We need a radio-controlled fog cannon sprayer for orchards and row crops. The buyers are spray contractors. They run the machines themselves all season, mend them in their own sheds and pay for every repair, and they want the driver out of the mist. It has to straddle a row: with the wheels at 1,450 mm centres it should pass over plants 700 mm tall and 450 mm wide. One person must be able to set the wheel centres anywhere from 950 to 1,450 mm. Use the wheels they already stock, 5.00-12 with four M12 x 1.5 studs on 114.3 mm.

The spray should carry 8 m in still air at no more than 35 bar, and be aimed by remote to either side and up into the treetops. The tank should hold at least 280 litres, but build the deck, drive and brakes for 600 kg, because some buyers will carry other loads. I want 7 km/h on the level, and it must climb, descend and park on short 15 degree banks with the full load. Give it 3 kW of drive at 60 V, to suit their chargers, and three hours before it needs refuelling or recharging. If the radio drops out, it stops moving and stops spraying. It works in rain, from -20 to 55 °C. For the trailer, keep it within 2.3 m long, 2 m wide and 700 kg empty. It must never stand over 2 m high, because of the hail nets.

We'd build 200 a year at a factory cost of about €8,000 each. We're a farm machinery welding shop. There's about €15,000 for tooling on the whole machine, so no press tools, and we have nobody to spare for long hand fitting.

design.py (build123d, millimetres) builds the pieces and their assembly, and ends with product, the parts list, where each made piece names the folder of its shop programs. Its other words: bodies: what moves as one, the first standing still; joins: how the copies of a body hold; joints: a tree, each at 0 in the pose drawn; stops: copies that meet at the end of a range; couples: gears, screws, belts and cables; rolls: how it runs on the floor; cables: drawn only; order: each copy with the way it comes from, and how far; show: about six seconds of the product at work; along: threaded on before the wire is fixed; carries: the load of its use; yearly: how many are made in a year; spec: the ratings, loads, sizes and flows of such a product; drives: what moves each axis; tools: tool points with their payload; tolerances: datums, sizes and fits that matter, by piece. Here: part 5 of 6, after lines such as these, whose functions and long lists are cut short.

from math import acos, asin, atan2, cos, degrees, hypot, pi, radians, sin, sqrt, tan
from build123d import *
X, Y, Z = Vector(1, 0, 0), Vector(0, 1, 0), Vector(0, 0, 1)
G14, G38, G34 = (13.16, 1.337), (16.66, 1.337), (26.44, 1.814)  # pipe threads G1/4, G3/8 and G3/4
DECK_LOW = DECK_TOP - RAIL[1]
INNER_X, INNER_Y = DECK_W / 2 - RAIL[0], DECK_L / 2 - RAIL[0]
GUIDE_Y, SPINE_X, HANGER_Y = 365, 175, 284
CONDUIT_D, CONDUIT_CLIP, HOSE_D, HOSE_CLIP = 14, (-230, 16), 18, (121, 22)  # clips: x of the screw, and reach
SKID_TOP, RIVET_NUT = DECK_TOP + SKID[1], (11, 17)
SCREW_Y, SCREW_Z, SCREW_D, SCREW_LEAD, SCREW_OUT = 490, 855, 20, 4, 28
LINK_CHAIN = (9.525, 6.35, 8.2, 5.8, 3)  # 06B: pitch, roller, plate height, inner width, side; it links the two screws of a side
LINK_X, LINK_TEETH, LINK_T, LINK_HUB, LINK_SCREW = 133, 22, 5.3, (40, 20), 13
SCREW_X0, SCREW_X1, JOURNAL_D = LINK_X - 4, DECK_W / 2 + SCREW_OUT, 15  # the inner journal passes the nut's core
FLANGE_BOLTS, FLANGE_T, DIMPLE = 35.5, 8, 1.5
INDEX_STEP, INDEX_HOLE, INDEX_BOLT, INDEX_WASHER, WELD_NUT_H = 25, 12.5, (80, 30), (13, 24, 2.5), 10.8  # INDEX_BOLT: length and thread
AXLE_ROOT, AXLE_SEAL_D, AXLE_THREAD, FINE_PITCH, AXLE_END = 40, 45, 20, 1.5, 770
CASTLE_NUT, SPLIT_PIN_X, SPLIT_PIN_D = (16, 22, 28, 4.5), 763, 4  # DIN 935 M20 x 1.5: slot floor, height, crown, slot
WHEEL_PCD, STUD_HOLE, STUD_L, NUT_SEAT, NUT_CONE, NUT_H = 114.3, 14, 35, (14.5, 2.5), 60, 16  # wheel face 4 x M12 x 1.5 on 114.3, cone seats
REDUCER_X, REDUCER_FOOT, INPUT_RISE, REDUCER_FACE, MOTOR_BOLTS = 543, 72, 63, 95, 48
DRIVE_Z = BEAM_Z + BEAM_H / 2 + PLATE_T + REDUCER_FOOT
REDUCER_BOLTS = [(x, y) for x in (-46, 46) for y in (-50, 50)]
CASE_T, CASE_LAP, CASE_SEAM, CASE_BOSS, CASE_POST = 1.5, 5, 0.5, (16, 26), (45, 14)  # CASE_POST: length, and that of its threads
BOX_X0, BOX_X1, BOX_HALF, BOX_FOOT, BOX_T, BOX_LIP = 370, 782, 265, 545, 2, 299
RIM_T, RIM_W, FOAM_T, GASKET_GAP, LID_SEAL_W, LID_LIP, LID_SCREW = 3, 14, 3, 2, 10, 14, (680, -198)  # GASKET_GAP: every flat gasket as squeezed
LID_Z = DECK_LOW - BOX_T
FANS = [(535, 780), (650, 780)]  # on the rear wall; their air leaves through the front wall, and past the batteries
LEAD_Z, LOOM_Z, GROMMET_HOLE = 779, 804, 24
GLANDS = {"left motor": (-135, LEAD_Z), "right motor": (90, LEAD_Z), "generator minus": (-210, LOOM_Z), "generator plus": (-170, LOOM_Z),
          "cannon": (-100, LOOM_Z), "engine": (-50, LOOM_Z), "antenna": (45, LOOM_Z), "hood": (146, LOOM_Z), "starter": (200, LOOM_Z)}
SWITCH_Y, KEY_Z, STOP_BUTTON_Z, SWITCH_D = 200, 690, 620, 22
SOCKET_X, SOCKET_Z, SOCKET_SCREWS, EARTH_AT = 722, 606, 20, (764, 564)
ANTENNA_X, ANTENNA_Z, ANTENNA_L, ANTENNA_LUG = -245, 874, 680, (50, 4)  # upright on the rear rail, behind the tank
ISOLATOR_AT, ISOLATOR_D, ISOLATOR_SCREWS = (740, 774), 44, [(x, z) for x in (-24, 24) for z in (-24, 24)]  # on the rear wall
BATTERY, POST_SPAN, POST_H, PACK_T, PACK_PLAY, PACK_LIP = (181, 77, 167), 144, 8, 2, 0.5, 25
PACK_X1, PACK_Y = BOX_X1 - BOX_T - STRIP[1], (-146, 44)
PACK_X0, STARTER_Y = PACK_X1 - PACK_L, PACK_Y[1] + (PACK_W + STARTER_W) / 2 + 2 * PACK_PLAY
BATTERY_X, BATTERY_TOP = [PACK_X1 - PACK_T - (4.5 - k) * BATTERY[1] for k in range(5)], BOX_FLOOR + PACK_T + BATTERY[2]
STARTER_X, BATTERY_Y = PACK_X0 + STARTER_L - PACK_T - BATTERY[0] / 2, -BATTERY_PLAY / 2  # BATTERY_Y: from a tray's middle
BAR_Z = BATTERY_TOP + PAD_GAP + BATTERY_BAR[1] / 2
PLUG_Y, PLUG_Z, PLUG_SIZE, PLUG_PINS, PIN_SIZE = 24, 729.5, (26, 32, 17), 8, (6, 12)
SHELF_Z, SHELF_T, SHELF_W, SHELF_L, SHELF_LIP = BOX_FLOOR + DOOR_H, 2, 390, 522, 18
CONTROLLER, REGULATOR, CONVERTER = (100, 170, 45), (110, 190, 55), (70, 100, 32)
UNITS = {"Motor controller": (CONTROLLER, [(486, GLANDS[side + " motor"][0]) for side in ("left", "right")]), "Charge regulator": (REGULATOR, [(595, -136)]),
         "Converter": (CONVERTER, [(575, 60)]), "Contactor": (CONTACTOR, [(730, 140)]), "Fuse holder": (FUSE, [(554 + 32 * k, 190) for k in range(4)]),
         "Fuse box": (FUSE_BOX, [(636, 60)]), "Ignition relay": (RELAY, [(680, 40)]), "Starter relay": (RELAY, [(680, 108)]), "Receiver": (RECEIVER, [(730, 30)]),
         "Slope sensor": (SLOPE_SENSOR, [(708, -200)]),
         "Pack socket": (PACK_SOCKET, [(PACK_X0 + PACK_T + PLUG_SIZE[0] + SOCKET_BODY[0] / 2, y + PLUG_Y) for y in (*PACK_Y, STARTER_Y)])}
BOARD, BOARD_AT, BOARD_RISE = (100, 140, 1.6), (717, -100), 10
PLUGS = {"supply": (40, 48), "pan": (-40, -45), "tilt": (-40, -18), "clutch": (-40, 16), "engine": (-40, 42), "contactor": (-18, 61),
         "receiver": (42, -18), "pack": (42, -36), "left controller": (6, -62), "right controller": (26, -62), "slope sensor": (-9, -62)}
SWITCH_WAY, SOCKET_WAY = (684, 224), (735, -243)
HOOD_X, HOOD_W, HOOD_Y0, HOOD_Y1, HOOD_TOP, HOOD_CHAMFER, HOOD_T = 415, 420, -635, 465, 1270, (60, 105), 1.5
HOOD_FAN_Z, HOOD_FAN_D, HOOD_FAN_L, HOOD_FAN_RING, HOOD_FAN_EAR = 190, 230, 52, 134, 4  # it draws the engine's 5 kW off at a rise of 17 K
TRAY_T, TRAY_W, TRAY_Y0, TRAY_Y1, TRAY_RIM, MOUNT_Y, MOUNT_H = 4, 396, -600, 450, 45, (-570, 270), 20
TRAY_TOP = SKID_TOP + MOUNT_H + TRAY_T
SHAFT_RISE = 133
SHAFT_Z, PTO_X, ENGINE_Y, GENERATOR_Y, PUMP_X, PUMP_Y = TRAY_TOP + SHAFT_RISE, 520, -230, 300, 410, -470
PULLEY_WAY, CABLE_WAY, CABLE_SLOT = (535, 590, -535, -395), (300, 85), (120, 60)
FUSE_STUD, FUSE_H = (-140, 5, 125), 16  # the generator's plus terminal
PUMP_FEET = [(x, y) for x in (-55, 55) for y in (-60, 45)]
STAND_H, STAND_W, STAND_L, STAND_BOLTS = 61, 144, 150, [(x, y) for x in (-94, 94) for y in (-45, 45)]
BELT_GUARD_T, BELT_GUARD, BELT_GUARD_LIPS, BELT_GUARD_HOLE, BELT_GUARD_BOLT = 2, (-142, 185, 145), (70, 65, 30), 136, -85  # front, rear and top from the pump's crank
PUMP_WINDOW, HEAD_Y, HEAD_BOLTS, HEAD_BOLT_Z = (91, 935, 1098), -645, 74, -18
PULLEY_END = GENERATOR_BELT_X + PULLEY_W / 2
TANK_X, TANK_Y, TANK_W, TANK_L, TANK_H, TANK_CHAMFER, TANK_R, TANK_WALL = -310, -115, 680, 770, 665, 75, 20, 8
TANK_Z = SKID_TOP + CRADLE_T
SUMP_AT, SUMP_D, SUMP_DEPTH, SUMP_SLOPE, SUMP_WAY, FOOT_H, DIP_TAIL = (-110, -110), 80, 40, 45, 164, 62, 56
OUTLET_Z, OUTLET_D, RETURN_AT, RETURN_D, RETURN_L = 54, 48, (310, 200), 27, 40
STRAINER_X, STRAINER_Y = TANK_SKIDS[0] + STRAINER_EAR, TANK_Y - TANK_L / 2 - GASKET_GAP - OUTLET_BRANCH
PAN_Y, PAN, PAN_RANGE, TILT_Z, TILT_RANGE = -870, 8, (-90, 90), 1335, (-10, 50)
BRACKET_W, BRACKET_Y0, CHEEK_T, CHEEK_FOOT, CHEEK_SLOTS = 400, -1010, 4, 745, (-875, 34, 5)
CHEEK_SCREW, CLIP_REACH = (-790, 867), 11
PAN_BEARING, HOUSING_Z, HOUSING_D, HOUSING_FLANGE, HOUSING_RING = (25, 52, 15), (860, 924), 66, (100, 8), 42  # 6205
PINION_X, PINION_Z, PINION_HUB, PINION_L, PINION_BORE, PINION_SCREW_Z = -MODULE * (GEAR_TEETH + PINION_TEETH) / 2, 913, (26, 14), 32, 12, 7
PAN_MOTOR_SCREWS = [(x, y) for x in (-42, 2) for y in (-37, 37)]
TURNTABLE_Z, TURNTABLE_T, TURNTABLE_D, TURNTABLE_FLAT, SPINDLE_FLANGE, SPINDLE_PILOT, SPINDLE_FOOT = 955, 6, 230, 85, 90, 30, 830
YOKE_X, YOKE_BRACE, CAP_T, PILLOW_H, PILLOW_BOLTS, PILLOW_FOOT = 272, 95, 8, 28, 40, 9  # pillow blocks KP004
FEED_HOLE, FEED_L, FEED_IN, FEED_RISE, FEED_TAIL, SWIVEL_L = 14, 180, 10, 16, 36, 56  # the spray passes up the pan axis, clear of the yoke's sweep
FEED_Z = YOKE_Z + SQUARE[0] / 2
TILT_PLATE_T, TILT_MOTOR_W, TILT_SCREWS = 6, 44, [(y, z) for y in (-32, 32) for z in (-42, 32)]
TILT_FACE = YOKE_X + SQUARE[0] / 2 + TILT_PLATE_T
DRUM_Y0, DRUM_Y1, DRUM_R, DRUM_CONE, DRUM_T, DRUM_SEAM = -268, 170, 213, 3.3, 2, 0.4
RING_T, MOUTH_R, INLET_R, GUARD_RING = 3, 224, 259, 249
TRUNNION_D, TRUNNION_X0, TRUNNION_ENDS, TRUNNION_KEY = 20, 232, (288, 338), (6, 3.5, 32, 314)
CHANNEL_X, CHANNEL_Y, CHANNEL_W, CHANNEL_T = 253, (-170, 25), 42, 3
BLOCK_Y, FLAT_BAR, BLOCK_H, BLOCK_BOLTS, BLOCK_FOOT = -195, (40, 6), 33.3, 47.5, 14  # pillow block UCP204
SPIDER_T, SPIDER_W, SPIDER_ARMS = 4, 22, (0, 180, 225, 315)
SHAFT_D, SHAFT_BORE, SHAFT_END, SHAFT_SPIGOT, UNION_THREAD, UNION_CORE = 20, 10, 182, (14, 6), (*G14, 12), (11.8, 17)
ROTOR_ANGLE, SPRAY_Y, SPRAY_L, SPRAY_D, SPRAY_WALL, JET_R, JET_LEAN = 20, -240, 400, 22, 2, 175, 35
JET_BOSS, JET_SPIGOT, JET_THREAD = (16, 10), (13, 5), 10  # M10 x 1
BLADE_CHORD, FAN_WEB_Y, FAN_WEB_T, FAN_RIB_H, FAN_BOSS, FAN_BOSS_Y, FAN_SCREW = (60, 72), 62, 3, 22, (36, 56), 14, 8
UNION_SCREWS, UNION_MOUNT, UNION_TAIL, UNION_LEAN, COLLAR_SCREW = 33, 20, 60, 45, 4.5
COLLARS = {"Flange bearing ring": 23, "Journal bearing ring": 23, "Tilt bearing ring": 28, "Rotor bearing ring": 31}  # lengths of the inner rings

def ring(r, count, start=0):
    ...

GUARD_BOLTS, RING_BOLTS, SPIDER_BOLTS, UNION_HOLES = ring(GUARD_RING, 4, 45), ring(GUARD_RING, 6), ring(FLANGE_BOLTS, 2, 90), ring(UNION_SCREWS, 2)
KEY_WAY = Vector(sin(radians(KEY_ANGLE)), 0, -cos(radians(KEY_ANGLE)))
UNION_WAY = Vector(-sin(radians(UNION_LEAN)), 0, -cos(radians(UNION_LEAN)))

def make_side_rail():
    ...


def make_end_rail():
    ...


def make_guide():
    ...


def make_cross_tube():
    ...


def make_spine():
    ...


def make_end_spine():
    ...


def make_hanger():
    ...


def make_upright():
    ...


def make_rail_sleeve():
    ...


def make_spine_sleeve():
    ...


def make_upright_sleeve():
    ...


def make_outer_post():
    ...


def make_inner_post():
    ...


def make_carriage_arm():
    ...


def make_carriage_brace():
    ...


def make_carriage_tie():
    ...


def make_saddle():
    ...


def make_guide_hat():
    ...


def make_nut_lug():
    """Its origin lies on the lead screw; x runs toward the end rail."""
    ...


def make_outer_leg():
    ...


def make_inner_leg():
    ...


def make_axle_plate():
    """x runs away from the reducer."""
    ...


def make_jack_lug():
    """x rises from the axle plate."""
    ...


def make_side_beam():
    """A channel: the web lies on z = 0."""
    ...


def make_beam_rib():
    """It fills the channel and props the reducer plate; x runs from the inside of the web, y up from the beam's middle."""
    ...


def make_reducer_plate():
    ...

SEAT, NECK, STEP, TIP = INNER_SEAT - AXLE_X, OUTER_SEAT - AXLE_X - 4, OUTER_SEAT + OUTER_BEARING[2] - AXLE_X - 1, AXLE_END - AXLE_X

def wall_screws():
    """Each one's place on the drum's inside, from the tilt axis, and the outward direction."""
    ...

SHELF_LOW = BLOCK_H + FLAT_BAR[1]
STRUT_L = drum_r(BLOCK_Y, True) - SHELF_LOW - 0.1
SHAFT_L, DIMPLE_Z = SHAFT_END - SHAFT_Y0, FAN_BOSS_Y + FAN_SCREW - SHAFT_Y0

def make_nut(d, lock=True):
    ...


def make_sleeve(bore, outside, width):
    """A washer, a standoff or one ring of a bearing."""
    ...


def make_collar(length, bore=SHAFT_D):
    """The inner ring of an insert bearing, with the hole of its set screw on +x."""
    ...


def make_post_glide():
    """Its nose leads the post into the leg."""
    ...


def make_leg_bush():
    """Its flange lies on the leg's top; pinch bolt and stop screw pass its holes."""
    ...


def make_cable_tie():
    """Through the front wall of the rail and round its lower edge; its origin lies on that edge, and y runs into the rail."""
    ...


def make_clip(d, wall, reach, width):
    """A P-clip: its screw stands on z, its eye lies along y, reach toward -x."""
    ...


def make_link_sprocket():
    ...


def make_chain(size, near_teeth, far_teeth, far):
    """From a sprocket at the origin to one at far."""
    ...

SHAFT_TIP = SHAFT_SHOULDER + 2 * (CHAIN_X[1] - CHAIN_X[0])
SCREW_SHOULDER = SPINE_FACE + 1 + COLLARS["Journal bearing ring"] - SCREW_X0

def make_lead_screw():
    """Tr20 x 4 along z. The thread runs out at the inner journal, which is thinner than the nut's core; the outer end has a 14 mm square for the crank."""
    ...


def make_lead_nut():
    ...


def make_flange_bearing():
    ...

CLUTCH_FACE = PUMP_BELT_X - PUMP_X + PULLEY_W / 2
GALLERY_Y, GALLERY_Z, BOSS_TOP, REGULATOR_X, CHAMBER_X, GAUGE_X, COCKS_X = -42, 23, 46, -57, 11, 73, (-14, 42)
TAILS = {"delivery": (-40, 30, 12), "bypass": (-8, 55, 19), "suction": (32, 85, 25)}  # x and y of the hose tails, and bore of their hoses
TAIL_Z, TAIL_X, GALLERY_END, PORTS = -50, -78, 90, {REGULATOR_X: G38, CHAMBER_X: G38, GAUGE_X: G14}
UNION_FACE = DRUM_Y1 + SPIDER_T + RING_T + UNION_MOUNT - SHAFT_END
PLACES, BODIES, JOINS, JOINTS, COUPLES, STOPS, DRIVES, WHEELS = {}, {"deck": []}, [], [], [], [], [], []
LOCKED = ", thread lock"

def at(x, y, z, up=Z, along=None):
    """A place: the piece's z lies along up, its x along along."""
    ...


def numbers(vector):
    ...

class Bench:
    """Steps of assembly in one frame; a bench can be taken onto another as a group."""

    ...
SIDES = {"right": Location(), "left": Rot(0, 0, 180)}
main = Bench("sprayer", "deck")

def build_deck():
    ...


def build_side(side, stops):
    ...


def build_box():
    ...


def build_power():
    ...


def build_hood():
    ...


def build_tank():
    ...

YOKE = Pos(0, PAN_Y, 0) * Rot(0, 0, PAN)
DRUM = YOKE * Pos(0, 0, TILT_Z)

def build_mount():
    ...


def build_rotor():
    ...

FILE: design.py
def build_cannon():
    drum, rear, rear_face = Bench("cannon", "tilt", DRUM), Bench("rear bearing", "tilt", DRUM), DRUM_Y1 + SPIDER_T
    shell = drum.put("Drum", at(0, DRUM_Y0, 0, Y))
    drum.put("Mouth ring", at(0, DRUM_Y0, 0, Y), -Y, 20, weld=shell)
    drum.put("Inlet ring", at(0, DRUM_Y1 - RING_T, 0, Y), Y, 20, weld=shell)
    shelf = drum.put("Bearing shelf", at(0, BLOCK_Y, -BLOCK_H - FLAT_BAR[1] / 2), Y, 420, weld=shell)
    drum.put("Shelf strut", at(0, BLOCK_Y, -SHELF_LOW - STRUT_L / 2, X, -Z), Y, 420, weld=shell + shelf)
    for s, piece in ((1, "Trunnion"), (-1, "Drive trunnion")):
        bracket = drum.put("Trunnion bracket", at(s * CHANNEL_X, 0, 0, X * -s, Y), X * s, weld=shell)
        drum.put("Bracket cap", at(0, CHANNEL_Y[0], 0, -Y, X * s), X * s, weld=bracket)
        drum.put(piece, at(s * TRUNNION_X0, 0, 0, X * s, Z), X * s, 30, weld=bracket)
    for spot, out in wall_screws():
        drum.screw("Pan screw M5x12", [spot - out * 0.05], -out)
        drum.screw("Lock nut M5", [spot + out * DRUM_T], out)
    fan, arm = build_rotor()
    drum.put("Rotor bearing", at(0, BLOCK_Y, 0, Y, -X), -Y, 100)
    front_lock = drum.collar("Rotor bearing ring", at(0, BLOCK_Y - 12.7, 0, Y, X), "rotor")
    drum.bolt(10, 35, [(s, BLOCK_Y, BLOCK_FOOT - BLOCK_H) for s in (-BLOCK_BOLTS, BLOCK_BOLTS)], Z, BLOCK_FOOT + FLAT_BAR[1])
    drum.take(fan, Y, 170)
    drum.take(arm, -Y, 450)
    drum.put("Set screw M6x8" + LOCKED, at(*(KEY_WAY * (SHAFT_D / 2 - DIMPLE + 8) + Y * (FAN_BOSS_Y + FAN_SCREW)), KEY_WAY, Y), KEY_WAY, INLET_R, "rotor")
    rear.put("Spider", at(0, DRUM_Y1, 0, Y, -X))
    rear.put("Flange bearing", at(0, DRUM_Y1, 0, -Y, Z), -Y, 10)
    rear_lock = rear.collar("Flange bearing ring", at(0, DRUM_Y1 - 1, 0, -Y, X + Z), "rotor")
    rear.bolt(8, 25, [(x, DRUM_Y1 - FLANGE_T, z) for x, z in SPIDER_BOLTS], -Y, FLANGE_T + SPIDER_T)
    drum.take(rear, Y, 45)
    for x, z in RING_BOLTS:
        drum.bolt(6, 16, [(x, rear_face, z)], Y, SPIDER_T + RING_T)
    front_lock(drum, Y * -150)
    rear_lock(drum, (X + Z) * 40, Y * 120)
    drum.put("Fan guard", at(0, rear_face, 0, Y), Y, 20)
    drum.bolt(6, 20, [(x, rear_face + RING_T, z) for x, z in GUARD_BOLTS], Y, SPIDER_T + 2 * RING_T)
    drum.put("Union mount", [at(x, rear_face + RING_T, z, Y) for x, z in UNION_HOLES], Y, 15)
    drum.put("Rotary union", at(0, SHAFT_END, 0, Y, -Z), Y, 30)
    drum.also("Union spindle", at(0, SHAFT_END, 0, Y), "rotor")
    drum.screw("Pan screw M5x12" + LOCKED, [(x, SHAFT_END + UNION_FACE + 5, z) for x, z in UNION_HOLES], Y)
    for s in (1, -1):
        drum.put("Tilt bearing", at(s * YOKE_X, 0, 0, X), X * s, 90, "pan")
        drum.collar("Tilt bearing ring", at(s * (YOKE_X + 10.5), 0, 0, X * -s, Z))(drum)
    drum.put("Trunnion key", at(-TRUNNION_KEY[3], 0, TRUNNION_D / 2 - TRUNNION_KEY[1], -X, Z), Z, 10)
    main.take(drum, Z, 80)

    last = Bench("tilt drive", "pan", DRUM)
    last.bolt(8, 30, [(s * YOKE_X, y, PILLOW_FOOT - PILLOW_H) for s in (1, -1) for y in (-PILLOW_BOLTS, PILLOW_BOLTS)], Z, PILLOW_FOOT + CAP_T)
    motor = last.put("Tilt motor", at(-TILT_FACE, 0, 0, -X, -Y), -X, 55) + last.also("Tilt motor hub", at(-TILT_FACE, 0, 0, -X, Z), "tilt")
    last.screw("Cap screw M6x50", [(-TILT_FACE - TILT_MOTOR_W, y, z) for y, z in TILT_SCREWS], -X)
    main.steps += last.steps
    last.joint("tilt", "hinge", "pan", (0, 0, 0), -X, range=list(TILT_RANGE))
    last.joint("rotor", "hinge", "tilt", (0, BLOCK_Y, 0), Y, holds_by="load")  # the jets spin it about +y, and the fan then blows out of the mouth
    DRIVES.append({"joint": "tilt", "by": motor, "rated": 25, "peak": 50, "speed": 9, "brake": True})  # its self-locking worm is the brake
    return last.point(0, SPRAY_Y, 0)


deck_stops = build_deck()
for side_name in SIDES:
    build_side(side_name, deck_stops)
build_box()
build_power()
build_hood()
build_tank()
build_mount()
MUZZLE = build_cannon()


def copies(piece, shape):
    return [place * shape for place in PLACES[piece]]


# ---------------------------------------------------------------- what each piece is
GREEN, BLACK, ORANGE, BROWN = "#1f5c45 paint", "#1c1c1e paint", "#f4571f paint", "#3d2a24 paint"
S235, S355, DC01, STAINLESS, ALUMINIUM = "mild steel S235", "structural steel S355", "steel DC01", "stainless steel 304", "aluminium 6061-T6"
MADE = [
    (S355, GREEN, ["Side rail", "End rail", "Guide", "Cross tube"]),
    (S235, GREEN, ["Spine", "End spine", "Hanger", "Upright", "Antenna lug", "Rail sleeve", "Spine sleeve", "Upright sleeve",
                   "Battery box", "Box outer wall", "Box inner wall", "Box rim", "Battery frame", "Battery guide", "Tray keeper", "Shelf ledge"]),
    (DC01, GREEN, ["Box lid", "Box door"]),
    (S355, BLACK, ["Inner post", "Outer post", "Inner leg", "Outer leg", "Carriage arm", "Carriage brace", "Guide hat", "Side beam", "Beam rib", "Axle flange",
                   "Right cheek", "Left cheek", "Nut lug"]),
    ("alloy steel 42CrMo4", BLACK, ["Stub axle"]),
    (S355, ORANGE, ["Pan plate", "Stop lug"]),
    (S355, "zinc steel", ["Sprocket spacer"]),
    (S235, BLACK, ["Carriage tie", "Saddle", "Boom lug", "Axle plate", "Jack lug", "Reducer plate", "Tank skid",
                   "Engine skid", "Engine tray", "Pump stand", "Tank tray", "Front bar", "Rear bar", "Side bar", "Skid sleeve", "Bar sleeve"]),
    (DC01, BLACK, ["Hood", "Hood rib", "Front cover", "Rear cover", "Belt guard", "Tank strap"]),
    (S235, ORANGE, ["Turntable", "Yoke bar", "Yoke arm", "Yoke brace", "Yoke cap", "Tilt plate", "Drum", "Mouth ring", "Inlet ring",
                    "Trunnion bracket", "Bracket cap", "Trunnion", "Drive trunnion", "Bearing shelf", "Shelf strut", "Spider"]),
    (S235, BROWN, ["Fan boss", "Fan rim", "Fan web", "Fan rib", "Fan blade"]),
    (S235, "zinc steel", ["Battery bar", "Starter bar", "Battery tray", "Starter tray", "Shelf"]),
    ("steel C45", "zinc steel", ["Wheel sprocket", "Pan spindle", "Pan pinion"]),
    ("steel C45", "#b4592c paint", ["Pan gear"]),
    ("cast iron", BLACK, ["Hub"]),
    (ALUMINIUM, ALUMINIUM, ["Pan housing", "Bearing spacer", "Engine pulley", "Generator pulley"]),
    (STAINLESS, STAINLESS, ["Rotor shaft", "Spray arm", "Arm plug", "Nozzle boss"]),
    ("HDPE", "#1c5fd2 plastic", ["Tank"]),
    ("FR4", "green plastic", ["Control board"]),
    (DC01, BLACK, ["Case back", "Case cover"]),
    (S235, BLACK, ["Case boss"]),
]
PITCH = {5: 0.8, 6: 1, 8: 1.25, 10: 1.5, 12: 1.75}


def thread(male, d, starts, run, pitch=None):
    """Threads of one size that run from each start by the vector run."""
    return [{"male": male, "d": d, "pitch": pitch or PITCH[d], "from": numbers(Vector(p)), "to": numbers(Vector(p) + run)} for p in starts]


def collar_thread(piece, bore=SHAFT_D):
    return thread(False, 5, [(14, 0, COLLARS[piece] - COLLAR_SCREW)], X * (bore / 2 - 14))


def unit(name, material, parts):
    """The parts of one bought unit: finish, grams and threads of each."""
    return {piece: {"bought": name, "material": STEEL if finish == STEEL else material, "finish": finish, "grams": grams,
                    **({"threads": sum(threads, [])} if threads else {})}
            for piece, (finish, grams, *threads) in parts.items()}


HERE, STEEL, ZINC, RED, BRASS = [(0, 0, 0)], "steel", "zinc steel", "#d5322b plastic", "brass"
STANDARD = {"Bolt": "ISO4017", "Cap screw": "ISO4762", "Pan screw": "ISO7045", "Set screw": "ISO4026", "Lock nut": "ISO10511", "Tapping screw": "TAPPING"}
BOUGHT = {
    **{piece: {"bought": piece.removesuffix(LOCKED).replace(kind, norm)} for piece in PLACES for kind, norm in STANDARD.items() if piece.startswith(kind)},
    **unit("wheel nut M12x1.5 with 60 degree cone", STEEL, {"Wheel nut": ("#b9a345 paint", 24, thread(False, 12, HERE, Z * NUT_H, FINE_PITCH))}),
    **unit("knurled wheel stud M12x1.5 x 35, 10.9, for a 14 mm hole", STEEL, {"Wheel stud": (ZINC, 45, thread(True, 12, [Z * -STUD_L], Z * (STUD_L - 11), FINE_PITCH))}),
    **unit("hexagon bolt ISO 4014 M12 x 80, 10.9, with plain shank", STEEL, {"Index bolt": (ZINC, 86, thread(True, 12, [Z * -INDEX_BOLT[0]], Z * INDEX_BOLT[1]))}),
    **unit("hardened clamping washer DIN 6340 10.5 x 28 x 4", STEEL, {"Clamp washer": (ZINC, 17)}),
    "Index washer": {"bought": "ISO7089 M12"},
    "Washer M8": {"bought": "ISO7089 M8"},
    "Jam nut": {"bought": "ISO4032 M12"},
    "Jam nut M8": {"bought": "ISO4032 M8"},
    "Split pin": {"bought": "split pin ISO 1234 4 x 32", "material": S235, "finish": ZINC, "grams": 4, "set": True},
    **unit("castle nut DIN 935 M20x1.5", STEEL, {"Castle nut": (ZINC, 70, thread(False, AXLE_THREAD, HERE, Z * CASTLE_NUT[1], FINE_PITCH))}),
    **unit("telescope glide for square tube 40 x 40 x 4 in 50 x 50 x 3", "PA6-GF30", {"Post glide": ("black plastic", 55)}),
    **unit("telescope bush for square tube 40 x 40 in 50 x 50 x 3", "PA6-GF30", {"Leg bush": ("black plastic", 21)}),
    **unit("cable tie 3.6 mm", "PA6", {"Cable tie": ("black plastic", 0.4)}),
    "Standoff": {"bought": "STANDOFF M3x10"},
    **unit("ball bearing 6205-2RS, sealed on both sides", STEEL, {"Pan bearing outer ring": (STEEL, 85), "Pan bearing inner ring": (STEEL, 45)}),
    **unit("unplated hexagon nut M12 for welding", S235, {"Weld nut": (BLACK, 14, thread(False, 12, HERE, Z * WELD_NUT_H))}),
    **unit("all-metal self-locking weld nut M12", S235, {"Locking weld nut": (BLACK, 14, thread(False, 12, HERE, Z * WELD_NUT_H))}),
    **unit("rivet nut M8, flush head", STEEL, {"Rivet nut": (ZINC, 6, thread(False, 8, HERE, Z * RIVET_NUT[1]))}),
    **unit("support washer 20 x 30 x 3", STEEL, {"Support washer": (ZINC, 9)}),
    **unit("shaft end washer 9 x 32 x 4", STEEL, {"End washer": (ZINC, 23)}),
    **unit("parallel key DIN 6885 6 x 6 x 32", STEEL, {"Trunnion key": (STEEL, 9)}),
    **unit("trapezoidal lead screw Tr20x4 with a 15 mm journal and a crank square", STEEL, {
        "Lead screw": ("blackened steel", 1420, thread(True, SCREW_D, [Z * SCREW_SHOULDER], Z * 573, SCREW_LEAD))}),
    **unit("sprocket 06B-1, 22 teeth, bored 15 with a set screw hole", STEEL, {
        "Link sprocket": ("blackened steel", 250, thread(False, 6, [(0, LINK_HUB[0] / 2, LINK_SCREW)], Y * (JOURNAL_D - LINK_HUB[0]) / 2))}),
    **unit("roller chain 06B-1, 228 links", STEEL, {"Link chain": ("blackened steel", 890)}),
    **unit("two-bolt flange bearing 15 mm, sealed", STEEL, {
        "Journal bearing": ("#dcdcdc paint", 110), "Journal bearing ring": (STEEL, 75, collar_thread("Journal bearing ring", JOURNAL_D))}),
    **unit("flanged lead screw nut Tr20x4, bronze lined", "phosphor bronze", {"Lead nut": (BLACK, 620, thread(False, SCREW_D, HERE, Z * 75, SCREW_LEAD))}),
    **unit("two-bolt flange bearing 20 mm, sealed", STEEL, {"Flange bearing": ("#dcdcdc paint", 110), "Flange bearing ring": (STEEL, 50, collar_thread("Flange bearing ring"))}),
    **unit("pillow block bearing KP004, sealed", STEEL, {"Tilt bearing": ("#cfcfcf paint", 150), "Tilt bearing ring": (STEEL, 60, collar_thread("Tilt bearing ring"))}),
    **unit("pillow block bearing UCP204, sealed", STEEL, {"Rotor bearing": ("#22332b paint", 560), "Rotor bearing ring": (STEEL, 85, collar_thread("Rotor bearing ring"))}),
    **unit("tapered roller bearing 32007", STEEL, {"Inner hub cup": (STEEL, 130), "Inner hub cone": (STEEL, 90)}),
    **unit("tapered roller bearing 32005", STEEL, {"Outer hub cup": (STEEL, 70), "Outer hub cone": (STEEL, 45)}),
    **unit("double-lip shaft seal 45 x 62 x 8", "rubber NBR", {"Hub seal": ("black rubber", 20)}),
    **unit("rubber hub cap 47 mm", "rubber NBR", {"Dust cap": ("black rubber", 10)}),
    **unit("wheel 5.00-12 with lugged tyre, 4 x 114.3", "rubber NR", {"Tyre": ("#2b2a2b rubber", 6500)}),
    **unit("wheel 5.00-12 with lugged tyre, 4 x 114.3", STEEL, {"Rim": ("#d4d6d6 paint", 4300)}),
    **unit("sprocket 08B-1, 15 teeth, bored and keyed 25", STEEL, {"Drive sprocket": ("blackened steel", 230)}),
    **unit("roller chain 08B-1, 120 links", STEEL, {"Chain": ("blackened steel", 1050)}),
    **unit("hexagon spacer M8 x 45, with stud and tapped hole", STEEL, {
        "Case post" + LOCKED: (ZINC, 51, thread(True, 8, HERE, Z * -CASE_POST[1]), thread(False, 8, [Z * CASE_POST[0]], Z * -CASE_POST[1]))}),
    **unit("blanking grommet 60 mm for 1.5 mm sheet, oil and weather resistant", "rubber CR", {"Case plug": ("black rubber", 13)}),
    **unit("domed blanking grommet 60 x 18 for 1.5 mm sheet, oil and weather resistant", "rubber CR", {"Shaft cap": ("black rubber", 20)}),
    **unit("helical-hypoid gearbox size 63, 15:1, 93 % efficient, 4500 rpm at most", "aluminium", {
        "Reducer": ("#3a3b3d paint", 3600, thread(False, 8, [(*p, -REDUCER_FOOT) for p in REDUCER_BOLTS], Z * 15),
                    thread(False, 8, [(x, REDUCER_FACE, INPUT_RISE + z) for x in (-MOTOR_BOLTS, MOTOR_BOLTS) for z in (-MOTOR_BOLTS, MOTOR_BOLTS)], Y * -12)),
        "Reducer input": (STEEL, 900), "Reducer shaft": (STEEL, 1700, thread(False, 8, [Z * (SHAFT_TIP - 0.5)], Z * -19))}),
    **unit("brushless motor 60 V 1500 W, 4.8 N m at 3000 rpm, 4500 rpm at most, with Hall encoder and 10 N m spring holding brake", "aluminium", {
        "Traction motor": (BLACK, 5700), "Motor rotor": (STEEL, 2200)}),
    **unit("motor cooling fan 100, bore 16 with flat", "PA6", {"Motor fan": ("black plastic", 40)}),
    **unit("pressed cowl 116", STEEL, {"Fan cowl": (BLACK, 260)}),
    **unit("sealed lead-acid battery 12 V 20 Ah", "ABS", {"Battery": ("#2a2a2a plastic", 6300)}),
    **unit("sealed lead-acid starter battery 12 V", "ABS", {"Starter battery": ("#50545a plastic", 6300)}),
    **unit("brushless motor controller 60 V 80 A with precharge and brake output", "aluminium", {"Motor controller": ("aluminium", 1000)}),
    **unit("charge regulator 70 V 120 A, battery current limited to 12 A", "aluminium", {"Charge regulator": ("aluminium", 2200)}),
    **unit("DC-DC converter 60 V to 13.8 V 20 A, with enable input and output diode", "aluminium", {"Converter": ("aluminium", 400)}),
    **unit("contactor 72 V 200 A, 12 V coil", "PBT-GF30", {"Contactor": ("black plastic", 450)}),
    **unit("fuse holder with 80 A fuse", "PBT-GF30", {"Fuse holder": ("black plastic", 90)}),
    **unit("eight-way fuse box 80 V with fuses of 2 A to 40 A", "PBT-GF30", {"Fuse box": ("black plastic", 120)}),
    **unit("bolt-on fuse 80 V 125 A in its cover", "PBT-GF30", {"Generator fuse": ("black plastic", 45)}),
    **unit("sealed changeover relay 12 V 30 A", "PBT-GF30", {"Ignition relay": ("black plastic", 40)}),
    **unit("sealed relay 12 V 70 A, 72 ohm coil", "PBT-GF30", {"Starter relay": ("black plastic", 45)}),
    **unit("battery isolator switch 80 V 200 A, IP66, with gasket", "PBT-GF30", {"Isolator": (RED, 220)}),
    **unit("two-pole drawer plug 120 A, touch-proof", "PBT-GF30", {"Pack plug": ("#85878a plastic", 35, thread(False, 5, [(x, 0, 0) for x in (-PLUG_PINS, PLUG_PINS)], Z * 12))}),
    **unit("two-pole floating drawer socket 120 A", "PBT-GF30", {"Pack socket": ("#85878a plastic", 55)}),
    **unit("hexagon spacer M5 x 85, tapped at both ends", STEEL, {
        "Lid post": (ZINC, 33, thread(False, 5, HERE, Z * 14), thread(False, 5, [Z * (LID_Z - SHELF_Z - SHELF_T)], Z * -14))}),
    **unit("axial fan 230, 12 V 80 W, 1200 m3/h, IP68, with guard", "PA6-GF30", {"Hood fan": ("black plastic", 1200)}),
    **unit("self-adhesive closed-cell foam ring 140 x 172 x 23", "foam", {"Intake seal": ("black rubber", 25)}),
    **unit("filter fan 80 x 80, 12 V 6 W, 50 m3/h, IP55, with thermostat, rain hood and gasket", "ABS", {"Box fan": ("black plastic", 200)}),
    **unit("exit filter 80 x 80, IP55, with rain hood and gasket", "ABS", {"Box vent": ("black plastic", 70)}),
    **unit("self-adhesive closed-cell foam strip 10 x 3", "foam", {"Lid seal": ("black rubber", 8)}),
    **unit("self-adhesive closed-cell foam strip 20 x 3", "foam", {"Door seal": ("black rubber", 13)}),
    **unit("self-adhesive closed-cell foam strip 20 x 6, 385 long", "foam", {"Battery pad": ("black rubber", 6)}),
    **unit("self-adhesive closed-cell foam strip 20 x 6, 181 long", "foam", {"Starter pad": ("black rubber", 3)}),
    **unit("self-adhesive closed-cell foam strip 20 x 7", "foam", {"Door pad": ("black rubber", 9)}),
    **unit("self-adhesive closed-cell foam pad 60 x 80 x 16", "foam", {"Battery end pad": ("black rubber", 5)}),
    **unit("self-adhesive closed-cell foam block 60 x 80 x 76", "foam", {"Starter end pad": ("black rubber", 20)}),
    **unit("washer 8.4 x 18 x 2", STEEL, {"Lid washer": (ZINC, 3)}),
    **unit("radio receiver 5 V with antenna socket", "ABS", {"Receiver": ("black plastic", 70)}),
    **unit("two-axis slope sensor 5 V with gyro, which braking doesn't mislead", "PBT-GF30", {"Slope sensor": ("black plastic", 20)}),
    **unit("emergency stop button 22 mm, latching, 12 V 20 A", "PA6", {"Stop button": (RED, 70, thread(True, SWITCH_D, HERE, Z * -14, 1))}),
    **unit("two-pole key switch 22 mm, 12 V 20 A and 80 V 1 A", "zinc", {"Key switch": ("chrome", 80, thread(True, SWITCH_D, HERE, Z * -14, 1))}),
    **unit("whip antenna with M22 foot", "PA6", {"Antenna": ("black plastic", 70, thread(True, SWITCH_D, HERE, Z * -14, 1))}),
    **unit("panel nut M22x1", BRASS, {"Switch nut": (ZINC, 9, thread(False, SWITCH_D, HERE, Z * 5, 1))}),
    **unit("charging socket 60 V 10 A", "PA6", {"Charge socket": ("black plastic", 30)}),
    **unit("cable grommet 24 mm", "rubber EPDM", {"Grommet": ("black rubber", 4)}),
    **unit("edge trim for 4 mm sheet", "rubber EPDM", {"Edge trim": ("black rubber", 12)}),
    **unit("cable gland M20x1.5", "PA6", {"Cable gland M20": ("black plastic", 9, thread(True, 20, HERE, Z * -10, 1.5))}),
    **unit("gland nut M20x1.5", "PA6", {"Gland nut M20": ("black plastic", 2, thread(False, 20, HERE, Z * 5, 1.5))}),
    # the starter's, the engine's, the hood's and the cannon's leads pass in pairs, through two-hole inserts
    **unit("cable gland M25x1.5", "PA6", {"Cable gland M25": ("black plastic", 14, thread(True, 25, HERE, Z * -10, 1.5))}),
    **unit("gland nut M25x1.5", "PA6", {"Gland nut M25": ("black plastic", 3, thread(False, 25, HERE, Z * 5, 1.5))}),
    **unit("rubber washer 9 x 24 x 6", "rubber EPDM", {"Strap pad": ("black rubber", 3)}),
    **unit("flat gasket 48 x 66 x 2.5", "rubber FKM", {"Outlet gasket": ("black rubber", 7)}),
    **unit("flat gasket 2.5 for the neck ring 300", "rubber FKM", {"Lid gasket": ("black rubber", 110)}),
    **unit("rubber mount 40 x 20, M8 stud and tapped hole", "rubber NR", {"Rubber mount": ("black rubber", 70, thread(True, 8, HERE, Z * -37), thread(False, 8, [Z * MOUNT_H], Z * -10))}),
    **unit("rubber mount 15 x 20, M5 stud and tapped hole", "rubber NR", {
        "Union mount": ("black rubber", 10, thread(True, 5, HERE, Z * -10), thread(False, 5, [Z * UNION_MOUNT], Z * -9))}),
    **unit("cable clip 8 mm", "PA6", {"Cable clip": ("black plastic", 2)}),
    **unit("rubber-lined pipe clip 14 mm", STEEL, {"Conduit clip": (ZINC, 11)}),
    **unit("rubber-lined pipe clip 18 mm", STEEL, {"Hose clip": (ZINC, 14)}),
    **unit("rubber buffer 15 x 18, M6", "rubber NR", {"Buffer": ("black rubber", 9, thread(True, 6, HERE, Z * -12))}),
    **unit("petrol engine 622 cc 13 kW, 34 N m, with electric starter and 11 L tank", "aluminium", {
        "Engine": ("#77797c paint", 37800, thread(False, 8, [Y * BELT_GUARD_BOLT], X * -16)), "Crankshaft": (STEEL, 1200, thread(False, 8, [Z * (PULLEY_END - PTO_X - 1)], Z * -20)),
        "Fuel tank": ("#141416 paint", 2700), "Fuel cap": ("black plastic", 80), "Muffler": ("#29292b paint", 2800), "Air cleaner": ("black plastic", 600)}),
    **unit("permanent-magnet generator 70 V 8 kW with rectifier, on sealed ball bearings", "aluminium", {
        "Generator": ("aluminium", 19800, thread(False, 8, [FUSE_STUD], Z * -12)), "Generator rotor": (STEEL, 1200, thread(False, 8, [Z * (PULLEY_END - PTO_X - 1)], Z * -20))}),
    **unit("banded cogged V-belt 2 x XPZ 1012", "rubber CR", {"Pump belt": ("black rubber", 200)}),
    **unit("banded V-belt 2 x SPZ 1500", "rubber CR", {"Generator belt": ("black rubber", 300)}),
    **unit("triplex pump drive end, 60 ml a turn, with oil bath and stainless plungers", "cast iron", {
        "Pump": ("#9c3a2c paint", 7000, thread(False, 8, [(*p, STAND_H - SHAFT_RISE) for p in PUMP_FEET], Z * 18),
                 thread(False, 8, [(x, HEAD_Y - PUMP_Y, HEAD_BOLT_Z) for x in (-HEAD_BOLTS, HEAD_BOLTS)], Y * 16)),
        "Pump crank": (STEEL, 1000, thread(False, 8, [Z * (CLUTCH_FACE - 1)], Z * -19))}),
    **unit("electromagnetic pulley clutch 12 V 48 W, 2 x SPZ 250", STEEL, {"Clutch coil": (ZINC, 1300), "Clutch pulley": ("blackened steel", 4200)}),
    **unit("pump head 35 bar with valves and two cocks", BRASS, {
        "Pump head": (BRASS, 3400, thread(False, G38[0], [(GALLERY_END, GALLERY_Y, GALLERY_Z)], X * -10, G38[1]),
                      *[thread(False, d, [(x, GALLERY_Y, BOSS_TOP)], Z * -12, pitch) for x, (d, pitch) in PORTS.items()]),
        "Left cock handle": (RED, 4), "Right cock handle": (RED, 4)}),
    **unit("air chamber G3/8, 35 bar", STAINLESS, {"Air chamber": ("chrome", 420, thread(True, G38[0], HERE, Z * -10, G38[1]))}),
    **unit("pressure regulator G3/8, 10 to 35 bar", BRASS, {
        "Regulator": ("chrome", 260, thread(True, G38[0], HERE, Z * -10, G38[1])), "Regulator knob": (RED, 35), "Relief lever": (RED, 25)}),
    **unit("pressure gauge G1/4, 60 bar", STAINLESS, {"Gauge": ("chrome", 80, thread(True, G14[0], HERE, Z * -10, G14[1])), "Gauge dial": ("white plastic", 7)}),
    **unit("blanking plug G3/8", BRASS, {"Gallery plug": ("chrome", 60, thread(True, G38[0], HERE, Z * -8, G38[1]))}),
    **unit("vented screw lid 300 with seal and neck ring", "PP", {
        "Lid ring": (RED, 400, thread(True, 280, [Z * 26], Z * -22, 6)), "Tank lid": (RED, 420, thread(False, 280, [Z * 5], Z * 21, 6)), "Lid vent": ("#e3d42c plastic", 40)}),
    **unit("fill basket 220", "PP", {"Fill basket": ("white plastic", 250)}),
    **unit("tank outlet G1 1/2 with drain valve, suction cock and inner tail", "PP", {"Tank outlet": ("#85878a plastic", 380, thread(True, OUTLET_D, HERE, Z * -24, 2.309))}),
    **unit("back nut G1 1/2", "PP", {"Back nut": ("black plastic", 15, thread(False, OUTLET_D, HERE, Z * 12, 2.309))}),
    **unit("tank fitting G3/4 with 19 mm hose tail", "PP", {"Return tail": ("black plastic", 22, thread(True, G34[0], HERE, Z * -24, G34[1]))}),
    **unit("back nut G3/4", "PP", {"Return nut": ("black plastic", 7, thread(False, G34[0], HERE, Z * 12, G34[1]))}),
    **unit("flat gasket 27 x 42 x 2.5", "rubber FKM", {"Return gasket": ("black rubber", 4)}),
    **unit("drain cock G3/4", "PP", {"Drain cock": ("black plastic", 60, thread(True, G34[0], HERE, Z * -20, G34[1]))}),
    **unit("suction foot G3/4 with 25 mm hose tail", "PP", {"Suction foot": ("black plastic", 35, thread(False, G34[0], HERE, Z * 11, G34[1]))}),
    **unit("long nipple G1/4 x 180", STAINLESS, {
        "Feed pipe": (STAINLESS, 110, thread(True, G14[0], HERE, Z * 18, G14[1]), thread(True, G14[0], [Z * FEED_L], Z * -18, G14[1]))}),
    **unit("elbow G1/4 with 10 mm hose tail, 40 bar", STAINLESS, {"Feed elbow": (STAINLESS, 55, thread(False, G14[0], HERE, Z * (FEED_IN + 1), G14[1]))}),

    **unit("in-line hose swivel G1/4 with 10 mm tail, 40 bar", STAINLESS, {"Feed swivel": (STAINLESS, 90, thread(False, G14[0], HERE, Z * 16, G14[1]))}),
    **unit("line strainer 50 mesh, 25 mm tails", "PP", {"Strainer": ("black plastic", 260)}),
    **unit("worm gear motor 12 V 30 W, 8 N m at 14 rpm, self-locking, with multi-turn potentiometer and limit switches", "aluminium", {
        "Pan motor": (BLACK, 1400, thread(False, 5, [(*p, 0) for p in PAN_MOTOR_SCREWS], Z * -10)), "Pan motor shaft": (STEEL, 70)}),
    **unit("hollow-shaft worm gear motor 12 V 20 W, 25 N m at 1.5 rpm, self-locking, with potentiometer and limit switches", "aluminium", {
        "Tilt motor": (BLACK, 1000), "Tilt motor hub": (STEEL, 500)}),
    **unit("wire fan guard 500", STEEL, {"Fan guard": (ZINC, 700)}),
    **unit("rotary union G1/4, 40 bar, with carbon-ceramic face seal and sealing washer", STAINLESS, {
        "Rotary union": (STAINLESS, 330), "Union spindle": (STAINLESS, 70, thread(True, UNION_THREAD[0], HERE, Z * -10, UNION_THREAD[1]))}),
    **unit("cone nozzle M10x1 with ceramic insert, anti-drip check and sealing washer", STAINLESS, {"Nozzle": (STAINLESS, 12, thread(True, JET_THREAD, HERE, Z * -7, 1))}),
}
PLANNED = {"Rotor shaft": thread(False, UNION_THREAD[0], [Z * SHAFT_L], Z * -UNION_THREAD[2], UNION_THREAD[1]),
           "Nozzle boss": thread(False, JET_THREAD, [Z * JET_BOSS[1]], Z * -(JET_BOSS[1] + JET_SPIGOT[1]), 1)}
PLANNED |= {"Stub axle": thread(True, AXLE_THREAD, [Z * TIP], Z * (STEP + 2 - TIP), FINE_PITCH),
            "Pan spindle": thread(True, AXLE_THREAD, HERE, Z * (HOUSING_Z[0] - SPINDLE_FOOT - 1), FINE_PITCH)}
PIECES = {**{piece: {"folder": piece.lower().replace(" ", "_"), "material": material, "finish": finish, **({"threads": PLANNED[piece]} if piece in PLANNED else {})}
             for material, finish, pieces in MADE for piece in pieces}, **BOUGHT}

# Lugs, plugs, the ties under the deck and the hoses' crimped ferrules are left off
def cable(d, *runs, finish="black rubber"):
    """Each run is a body and the corners of the way on it; between two runs the cable hangs free."""
    through = []
    for body, *corners in runs:
        corners = [Vector(p) for p in corners]
        ways = [(b - a).normalized() for a, b in zip(corners, corners[1:])]
        cuts = [0, *(4.2 * d * tan(radians(a.get_angle(b)) / 2) for a, b in zip(ways, ways[1:])), 0]
        for a, b, way, first, last in zip(corners, corners[1:], ways, cuts, cuts[1:]):
            spots = [a + way * first, b - way * last] if (b - a).length > first + last + 1 else [a + (b - a) * (first / (first + last))]
            through += [[body, [round(v, 1) for v in p], numbers(way)] for p in spots]
    return {"d": d, "finish": finish, "through": through}


def arch(d, a, b, top, finish="black rubber"):
    """A lead inside the battery box, from one terminal up, across and down to another."""
    return cable(d, ("deck", a, (*a[:2], top), (*b[:2], top), b), finish=finish)


def terminal(piece, x, y, copy=0):
    size, spots = UNITS[piece]
    return spots[copy][0] + x, spots[copy][1] + y, SHELF_Z + SHELF_T + size[2]


def plug(name, y=0):
    return BOARD_AT[0] + PLUGS[name][0], BOARD_AT[1] + PLUGS[name][1] + y, SHELF_Z + BOARD_RISE + BOARD[2]


def leaving(start, gland, lane, shift=0):
    """From a terminal in the box, through its gland, to a lane under the deck."""
    y = GLANDS[gland][0] + shift
    return start, (*start[:2], LOOM_Z), *[(BOX_X0 + 40, y, LOOM_Z)] * (abs(start[1] - y) > 1), (lane, y, LOOM_Z)


def on(frame, *points):
    return [(frame * Pos(*p)).position for p in points]


def coil(r, turns, a, b):
    """The corners of a coiled cord's way from a to b."""
    plane, quarters = Plane(origin=a, x_dir=Y, z_dir=Vector(b) - Vector(a)), 4 * turns
    step = (Vector(b) - Vector(a)).length / quarters
    return [plane.from_local_coords((*ring(r * sqrt(2), 4, 135)[k % 4], k * step)) for k in range(quarters + 1)]


def on_plug(y, side):
    """Where a battery's lead enters the side of the plug of the tray at y."""
    return PACK_X0 + PACK_T + PLUG_SIZE[0] / 2, y + PLUG_Y + side * PLUG_SIZE[1] / 2, PLUG_Z + 3 * (side < 0)


def motor_loop(side, y):
    """The lower half of the loop in which a traction motor's conduit hangs from y."""
    end, z = REDUCER_FACE + 85, DRIVE_Z + INPUT_RISE
    return side + " height", *on(SIDES[side], (LOOP_X, (y + 2 * end) / 3, z + 30), (LOOP_X, end, LOOP_Z), (LOOP_X + 100, end, LOOP_Z), (REDUCER_X - 125, end, z), (REDUCER_X - 84, end, z))


LOOP_X, LOOP_Z, CONDUIT_Z = 288, 365, DECK_LOW - 2 - CONDUIT_D / 2
LANE_STEP, CONDUIT_DIP = 7, 745  # the link chains sag: leads follow the spine and cross beyond the sprockets, and the left motor's conduit dips under both chains
ISOLATOR_STUDS = [(ISOLATOR_AT[0] + x, BOX_HALF - 46, ISOLATOR_AT[1] + 4) for x in (-10, 10)]
LINK_Z, MINUS, PLUS, EARTH = BATTERY_TOP + POST_H / 2, "black rubber", "#b3261e rubber", "#7a9a2e rubber"
UNDER_ENGINE, WAY_Y = TRAY_TOP + 9, CABLE_WAY[1]
HOSE_ENDS = {name: Vector(PUMP_X + TAIL_X, HEAD_Y + y, SHAFT_Z + TAIL_Z) for name, (_, y, _) in TAILS.items()}
BRANCH, STRAINER = Vector(TANK_X + 85, STRAINER_Y, TANK_Z + OUTLET_Z), Vector(STRAINER_X, STRAINER_Y, SKID_TOP + 22)
RETURN = Vector(TANK_X + TANK_W / 2 + GASKET_GAP + RETURN_L, TANK_Y + RETURN_AT[0], TANK_Z + RETURN_AT[1])
SUMP = Vector(TANK_X + SUMP_AT[0], TANK_Y + SUMP_AT[1] - 40, TANK_Z + TANK_WALL - SUMP_DEPTH + FOOT_H)
DIP = Vector(TANK_X, TANK_Y - TANK_L / 2 - GASKET_GAP + DIP_TAIL, TANK_Z + OUTLET_Z)
UNION_TAILS = on(DRUM, *[Y * (SHAFT_END + UNION_TAIL) + UNION_WAY * reach for reach in (70, 42, 38)])
UNION_INLET = numbers(UNION_TAILS[2])
JETS = [numbers((place * Pos(0, 0, 9)).position) for place in PLACES["Nozzle"]]
CLIP_X, HOSE_X, HOSE_Y, ANTENNA_Y = BRACKET_W / 2 + 6, sum(HOSE_CLIP), HOSE_D / 2 + 2 - INNER_Y, INNER_Y - ANTENNA_LUG[0] / 2
CABLES = [
    # 60 V: series links, pack plugs, fuses, isolator, contactor, controllers and charging
    *[cable(6, ("deck", *[(x, y + BATTERY_Y + (-1) ** k * POST_SPAN / 2, LINK_Z) for x in (BATTERY_X[k] + 6, BATTERY_X[k + 1] - 6)])) for y in PACK_Y for k in range(4)],
    *[cable(6, ("deck", (BATTERY_X[0] - 6, y + BATTERY_Y - POST_SPAN / 2, LINK_Z), (on_plug(y, -1)[0], y - POST_SPAN / 2, LINK_Z + 8), (on_plug(y, -1)[0], y - 40, BAR_Z + 9),
                (on_plug(y, -1)[0], y - 10, BAR_Z + 9), on_plug(y, -1))) for y in PACK_Y],
    *[cable(6, ("deck", (BATTERY_X[4] - 4.2, y + BATTERY_Y + POST_SPAN / 2 - 4.2, LINK_Z), (BATTERY_X[4] - 32, y + 58, LINK_Z), (BATTERY_X[0], y + 58, LINK_Z),
                (on_plug(y, 1)[0], y + 58, PLUG_Z), on_plug(y, 1)), finish=PLUS) for y in PACK_Y],
    *[arch(6, terminal("Pack socket", 0, 7, k), terminal("Fuse holder", 0, -24, k), 816 - 7 * k, PLUS) for k in (0, 1)],
    *[arch(6, terminal("Fuse holder", 0, 24, k), (ISOLATOR_STUDS[0][0], ISOLATOR_STUDS[0][1] + 6 * k - 3, ISOLATOR_STUDS[0][2]), 820 - 7 * k, PLUS) for k in (0, 1)],
    arch(10, ISOLATOR_STUDS[1], terminal("Contactor", 12, 20), 817, PLUS),
    *[arch(6, terminal("Contactor", 14 * k - 7, -24), terminal("Fuse holder", 0, 24, 2 + k), 812, PLUS) for k in (0, 1)],
    *[arch(6, terminal("Fuse holder", 0, -24, 2 + k), terminal("Motor controller", 34, -20, k), 822, PLUS) for k in (0, 1)],
    *[arch(6, terminal("Pack socket", 0, -7, k), terminal("Charge regulator", -42, 30 * k - 56), 822) for k in (0, 1)],
    *[arch(6, terminal("Charge regulator", -28 + 14 * k, -14), terminal("Motor controller", 0, -65, k), 822) for k in (0, 1)],
    cable(10, ("deck", (640, -41, 782), (640, 140, 782), (705, 140, 774)), finish=PLUS),
    arch(5, terminal("Charge regulator", 14, -14), terminal("Fuse box", -7, -24), 818),
    arch(5, terminal("Fuse box", -7, 24), terminal("Converter", 0, -36), 804),
    cable(6, ("deck", (SOCKET_X, 14 - BOX_HALF, SOCKET_Z + 11.8), (SOCKET_X, 14 - BOX_HALF, 660), (SOCKET_WAY[0] - 3, SOCKET_WAY[1] - 2, 715), (SOCKET_WAY[0] - 3, SOCKET_WAY[1] - 2, 814),
              (*terminal("Fuse box", -7, 10)[:2], 814), terminal("Fuse box", -7, 10))),
    arch(6, terminal("Fuse box", -7, -10), terminal("Charge regulator", 28, -40), 822),
    cable(4, ("deck", (EARTH_AT[0], 14 - BOX_HALF, EARTH_AT[1] + 3), (EARTH_AT[0], 14 - BOX_HALF, 640), (SOCKET_WAY[0] + 4, SOCKET_WAY[1] - 2, 715), (SOCKET_WAY[0] + 4, SOCKET_WAY[1] - 2, 816),
              (*terminal("Charge regulator", 40, -80)[:2], 816), terminal("Charge regulator", 40, -80)), finish=EARTH),
    # 12 V: converter, starter battery, fans, key switch, stop button, relays and board
    cable(7, ("deck", (STARTER_X - POST_SPAN / 2 - 6, STARTER_Y + BATTERY_Y, LINK_Z), (on_plug(STARTER_Y, -1)[0], STARTER_Y - 4, LINK_Z + 8), on_plug(STARTER_Y, -1))),
    cable(7, ("deck", (STARTER_X + POST_SPAN / 2 - 4.2, STARTER_Y + BATTERY_Y - 4.2, LINK_Z), (STARTER_X + 45, STARTER_Y - 12.5, LINK_Z), (PACK_X0 + 60, STARTER_Y - 12.5, LINK_Z),
              (on_plug(STARTER_Y, 0)[0], STARTER_Y, PLUG_Z - 35), Vector(on_plug(STARTER_Y, 0)) - Z * PLUG_SIZE[2] / 2), finish=PLUS),
    *[arch(5, terminal("Pack socket", 7, y, 2), end, 797, finish) for y, end, finish in ((-7, terminal("Converter", -22, -14), MINUS), (7, terminal("Fuse box", -7, 0), PLUS))],
    arch(4, terminal("Fuse box", -7, -17), terminal("Converter", -2, -14), 792, PLUS),
    arch(4, terminal("Converter", -22, -30), plug("supply", -4), 803),
    # four cores to the key and back: one pole for the 12 V of board and fans, one for the 60 V that wakes the converter and tells the board the packs' voltage
    cable(7, ("deck", terminal("Fuse box", 14, 26), (*terminal("Fuse box", 14, 26)[:2], 804), (SWITCH_WAY[0] - 3, SWITCH_WAY[1], 804), (SWITCH_WAY[0] - 3, SWITCH_WAY[1], KEY_Z),
              (BOX_X1 - 40, SWITCH_Y + 6, KEY_Z))),
    arch(3, terminal("Fuse box", 6, -26), terminal("Converter", 22, -14), 788),
    arch(3, terminal("Fuse box", 14, -26), plug("pack"), 790),
    *[cable(4, ("deck", terminal("Fuse box", 7 * k, 26), (*terminal("Fuse box", 7 * k, 26)[:2], 798), (x, 215, 798), (x, 235, z), (x, BOX_HALF, z))) for k, (x, z) in enumerate(FANS)],
    cable(4, ("deck", (BOX_X1 - 36, SWITCH_Y, KEY_Z - 10.5), (BOX_X1 - 36, SWITCH_Y, STOP_BUTTON_Z + 10.5))),
    # two cores to the board, one from before the stop button and one from behind it
    cable(5, ("deck", (BOX_X1 - 40, SWITCH_Y + 6, STOP_BUTTON_Z), (SWITCH_WAY[0] + 4, SWITCH_WAY[1], STOP_BUTTON_Z), (SWITCH_WAY[0] + 4, SWITCH_WAY[1], 798),
              (*plug("supply")[:2], 798), plug("supply"))),
    arch(4, plug("contactor"), terminal("Contactor", -14, 0), 805),
    *[arch(4, plug("engine", 4 * k - 2), terminal(relay, 6, -6), 792 + 5 * k) for k, relay in enumerate(("Ignition relay", "Starter relay"))],
    arch(5, terminal("Fuse box", 14, 14), terminal("Starter relay", -6, -6), 792, PLUS),
    # the ignition relay's common lies on minus; the hood fan's plus passes the contacts by, and joins the fan's two-core cable beside the relay
    arch(5, terminal("Converter", -22, -44), terminal("Ignition relay", -6, -6), 796, MINUS),
    arch(4, terminal("Fuse box", 14, -12), terminal("Ignition relay", 0, 12), 790, PLUS),
    arch(3, plug("receiver"), terminal("Receiver", 12, -24), 785),
    arch(3, plug("slope sensor"), terminal("Slope sensor", 0, 0), 780),
    *[arch(4, plug(side + " controller"), terminal("Motor controller", 34, -50, k), 810 - 6 * k) for k, side in enumerate(("left", "right"))],
    cable(6, ("deck", *leaving(terminal("Receiver", 0, 15), "antenna", SPINE_X), (SPINE_X, ANTENNA_Y - 20, LOOM_Z), (ANTENNA_X + 30, ANTENNA_Y - 20, 818),
              (ANTENNA_X, ANTENNA_Y - 10, 840), (ANTENNA_X, ANTENNA_Y, ANTENNA_Z - 14))),
    # traction motors: phases, Hall leads and brake in one conduit each, which hangs in a loop of 650 or more from its gland or clip; track and height ask 630 at most
    cable(CONDUIT_D, ("deck", (UNITS["Motor controller"][1][1][0] - CONTROLLER[0] / 2, *GLANDS["right motor"]), (LOOP_X, *GLANDS["right motor"]), (LOOP_X, 105, 690)),
          motor_loop("right", 105)),
    cable(CONDUIT_D, ("deck", (UNITS["Motor controller"][1][0][0] - CONTROLLER[0] / 2, *GLANDS["left motor"]), (LOOP_X, *GLANDS["left motor"]), (200, GLANDS["left motor"][0], CONDUIT_DIP),
                      (-60, -CONDUIT_CLIP[1], CONDUIT_DIP), (-140, -CONDUIT_CLIP[1], CONDUIT_DIP), (CONDUIT_CLIP[0] + 38, -CONDUIT_CLIP[1], CONDUIT_Z),
                      (-LOOP_X - 10, -CONDUIT_CLIP[1], CONDUIT_Z), (-LOOP_X - 10, -45, 730)),
          motor_loop("left", 45)),
    # generator, starter, solenoid, hood fan, ignition and clutch, up through the engine tray
    *[cable(10, ("deck", (560, y, terminal("Charge regulator", 0, 0)[2] + 5), (430, y, LOOM_Z), (lane - 16, y, LOOM_Z), (lane, WAY_Y + 5, LOOM_Z), (lane, WAY_Y + 5, SHAFT_Z + z),
                 (PTO_X + x, GENERATOR_Y - 45, SHAFT_Z + z)), finish=finish)
      for (y, _), lane, x, z, finish in ((GLANDS["generator minus"], 306, -180, 105, MINUS), (GLANDS["generator plus"], 321, FUSE_STUD[0], FUSE_STUD[2] + FUSE_H / 2, PLUS))],
    cable(7, ("deck", *leaving(terminal("Pack socket", -4, -8.1, 2), "starter", 304, -3.6), (304, WAY_Y + 35, 860),
              (304, WAY_Y + 35, UNDER_ENGINE + 30), (345, 20, UNDER_ENGINE), (380, -40, UNDER_ENGINE), (380, ENGINE_Y + 135, UNDER_ENGINE))),
    cable(7, ("deck", *leaving(terminal("Pack socket", -4, -0.9, 2), "starter", 288, 3.6), (288, WAY_Y + 35, 860), (288, WAY_Y + 35, UNDER_ENGINE + 20), (238, 35, UNDER_ENGINE),
              (238, ENGINE_Y - 135, UNDER_ENGINE), (238, ENGINE_Y - 135, SHAFT_Z + 90), (PTO_X - 170, ENGINE_Y - 135, SHAFT_Z + 90)), finish=PLUS),
    cable(5, ("deck", *leaving(terminal("Starter relay", 0, 6), "hood", 279, 3.5), (279, WAY_Y + 15, 850), (279, WAY_Y + 15, UNDER_ENGINE + 20), (246, 25, UNDER_ENGINE),
              (246, ENGINE_Y - 145, UNDER_ENGINE), (246, ENGINE_Y - 145, SHAFT_Z + 80), (PTO_X - 170, ENGINE_Y - 145, SHAFT_Z + 80)), finish=PLUS),
    cable(6, ("deck", *leaving(terminal("Ignition relay", -6, 6), "hood", 295, -3.5), (295, WAY_Y + 18, 850), (295, WAY_Y + 18, UNDER_ENGINE + 14), (260, 160, UNDER_ENGINE + 14),
              (260, HOOD_Y1 - 25, UNDER_ENGINE + 14), (260, HOOD_Y1 - 25, SKID_TOP + HOOD_FAN_Z), (HOOD_X, HOOD_Y1 - 25, SKID_TOP + HOOD_FAN_Z),
              (HOOD_X, HOOD_Y1 + HOOD_T + 4, SKID_TOP + HOOD_FAN_Z))),
    cable(6, ("deck", *leaving(terminal("Ignition relay", 6, 6), "engine", 290, 3.5), (290, WAY_Y - 30, LOOM_Z), (290, WAY_Y - 30, SHAFT_Z), (290, ENGINE_Y + 125, SHAFT_Z))),
    cable(6, ("deck", *leaving(plug("clutch"), "engine", 280, -3.5), (280, WAY_Y - 20, LOOM_Z), (280, WAY_Y - 20, UNDER_ENGINE + 14), (227, -5, UNDER_ENGINE + 14),
              (227, -400, UNDER_ENGINE + 14), (227, -400, 1168), (512, PUMP_Y, 1168), (512, PUMP_Y, SHAFT_Z + 62.5))),
    # pan and tilt motors, each with its potentiometer; over the pan's range the tilt motor draws its coiled cord out by 180, a fifth of the coil's wire
    cable(7, ("deck", *leaving(plug("pan"), "cannon", SPINE_X + LANE_STEP, -3.6), (SPINE_X + LANE_STEP, -540, LOOM_Z), (209, -600, 822), (209, -671, 825), (275, -671, 825), (245, -705, 768),
              (CLIP_X, CHEEK_SCREW[0] + CLIP_REACH, 768), (CLIP_X, CHEEK_SCREW[0] + CLIP_REACH, 899), (110, -790, 899), (30, -790, 827), (PINION_X + 7, -790, 827)), finish="#55585a rubber"),
    cable(5, ("deck", *leaving(plug("tilt"), "cannon", SPINE_X - LANE_STEP, 3.6), (SPINE_X - LANE_STEP, -560, LOOM_Z), (-140, -600, 798), (-140, -735, 735), (-CLIP_X, -735, 735),
              (-CLIP_X, -735, CHEEK_SCREW[1] - CLIP_REACH), (-CLIP_X, -850, CHEEK_SCREW[1] - CLIP_REACH), *coil(15, 10, (-266, -912, 897), (-310, -912, 945)), (-325, -915, 1010)),
          ("pan", *on(YOKE, *[(-TILT_FACE - TILT_MOTOR_W / 2, -14, TILT_Z - z) for z in (200, 150)]))),
    # hoses: sump to outlet to strainer to pump, bypass to tank, delivery to the swivel under the pan axis
    cable(30, ("deck", SUMP, SUMP - Y * 45, DIP + Y * 45, DIP), finish="black plastic"),
    cable(30, ("deck", BRANCH, BRANCH + X * 33, STRAINER - X * 95, STRAINER - X * 62), finish="black plastic"),
    cable(30, ("deck", STRAINER + X * 62, STRAINER + X * 100, HOSE_ENDS["suction"] - X * 100, HOSE_ENDS["suction"]), finish="black plastic"),
    cable(26, ("deck", HOSE_ENDS["bypass"], HOSE_ENDS["bypass"] - X * 240, RETURN + X * 110, RETURN), finish="black plastic"),
    cable(HOSE_D, ("deck", HOSE_ENDS["delivery"], (HOSE_X, HOSE_ENDS["delivery"].Y, HOSE_ENDS["delivery"].Z), (HOSE_X, HOSE_Y, 920), (HOSE_X, HOSE_Y, 695), (0, PAN_Y, 695),
                   (0, PAN_Y, SPINDLE_FOOT - SWIVEL_L))),
    # from the elbow to the union a hose of 530 turns with the yoke and takes the tilt alone, in a bow of 70 radius at least that clears drum, yoke and hood
    cable(HOSE_D, ("pan", *on(YOKE, (0, FEED_TAIL, FEED_Z + FEED_RISE), (0, 130, FEED_Z + FEED_RISE), (-70, 235, 1040), (-108, 258, 1125))), ("tilt", *UNION_TAILS[:2])),
]


if __name__ == "__main__":
    assembly = Compound(children=[
        *copies("Cross tube", make_cross_tube()),  # Cross tube
        *copies("Spine", make_spine()),  # Spine
        *copies("Guide", make_guide()),  # Guide
        *copies("End spine", make_end_spine()),  # End spine
        *copies("Hanger", make_hanger()),  # Hanger
        *copies("Rail sleeve", make_rail_sleeve()),  # Rail sleeve
        *copies("Spine sleeve", make_spine_sleeve()),  # Spine sleeve
        *copies("Side rail", make_side_rail()),  # Side rail
        *copies("End rail", make_end_rail()),  # End rail
        *copies("Upright", make_upright()),  # Upright
        *copies("Upright sleeve", make_upright_sleeve()),  # Upright sleeve
        *copies("Rivet nut", make_sleeve(8, *RIVET_NUT)),  # Rivet nut
        *copies("Cable tie", make_cable_tie()),  # Cable tie
        *copies("Conduit clip", make_clip(CONDUIT_D, 2, CONDUIT_CLIP[1], 15)),  # Conduit clip
        *copies("Carriage tie", make_carriage_tie()),  # Carriage tie
        *copies("Carriage arm", make_carriage_arm()),  # Carriage arm
        *copies("Inner post", make_inner_post()),  # Inner post
        *copies("Carriage brace", make_carriage_brace()),  # Carriage brace
        *copies("Outer post", make_outer_post()),  # Outer post
        *copies("Nut lug", make_nut_lug()),  # Nut lug
        *copies("Saddle", make_saddle()),  # Saddle
        *copies("Lead nut", make_lead_nut()),  # Lead nut
        *copies("Leg bush", make_leg_bush()),  # Leg bush
        *copies("Post glide", make_post_glide()),  # Post glide
        *copies("Guide hat", make_guide_hat()),  # Guide hat
        *copies("Flange bearing", make_flange_bearing()),  # Flange bearing
        *copies("Flange bearing ring", make_collar(COLLARS["Flange bearing ring"])),  # Flange bearing ring
        *copies("Lead screw", make_lead_screw()),  # Lead screw
        *copies("Journal bearing", make_flange_bearing()),  # Journal bearing
        *copies("Journal bearing ring", make_collar(COLLARS["Journal bearing ring"], JOURNAL_D)),  # Journal bearing ring
        *copies("Link sprocket", make_link_sprocket()),  # Link sprocket
        *copies("Link chain", make_chain(LINK_CHAIN, LINK_TEETH, LINK_TEETH, (2 * SCREW_Y, 0))),  # Link chain
        *copies("Side beam", make_side_beam()),  # Side beam
        *copies("Beam rib", make_beam_rib()),  # Beam rib
        *copies("Reducer plate", make_reducer_plate()),  # Reducer plate
        *copies("Inner leg", make_inner_leg()),  # Inner leg
        *copies("Axle plate", make_axle_plate()),  # Axle plate
        *copies("Jack lug", make_jack_lug()),  # Jack lug
        *copies("Outer leg", make_outer_leg()),  # Outer leg
        *copies("Weld nut", make_nut(12, False)),  # Weld nut
        *copies("Locking weld nut", make_nut(12, False)),  # Locking weld nut
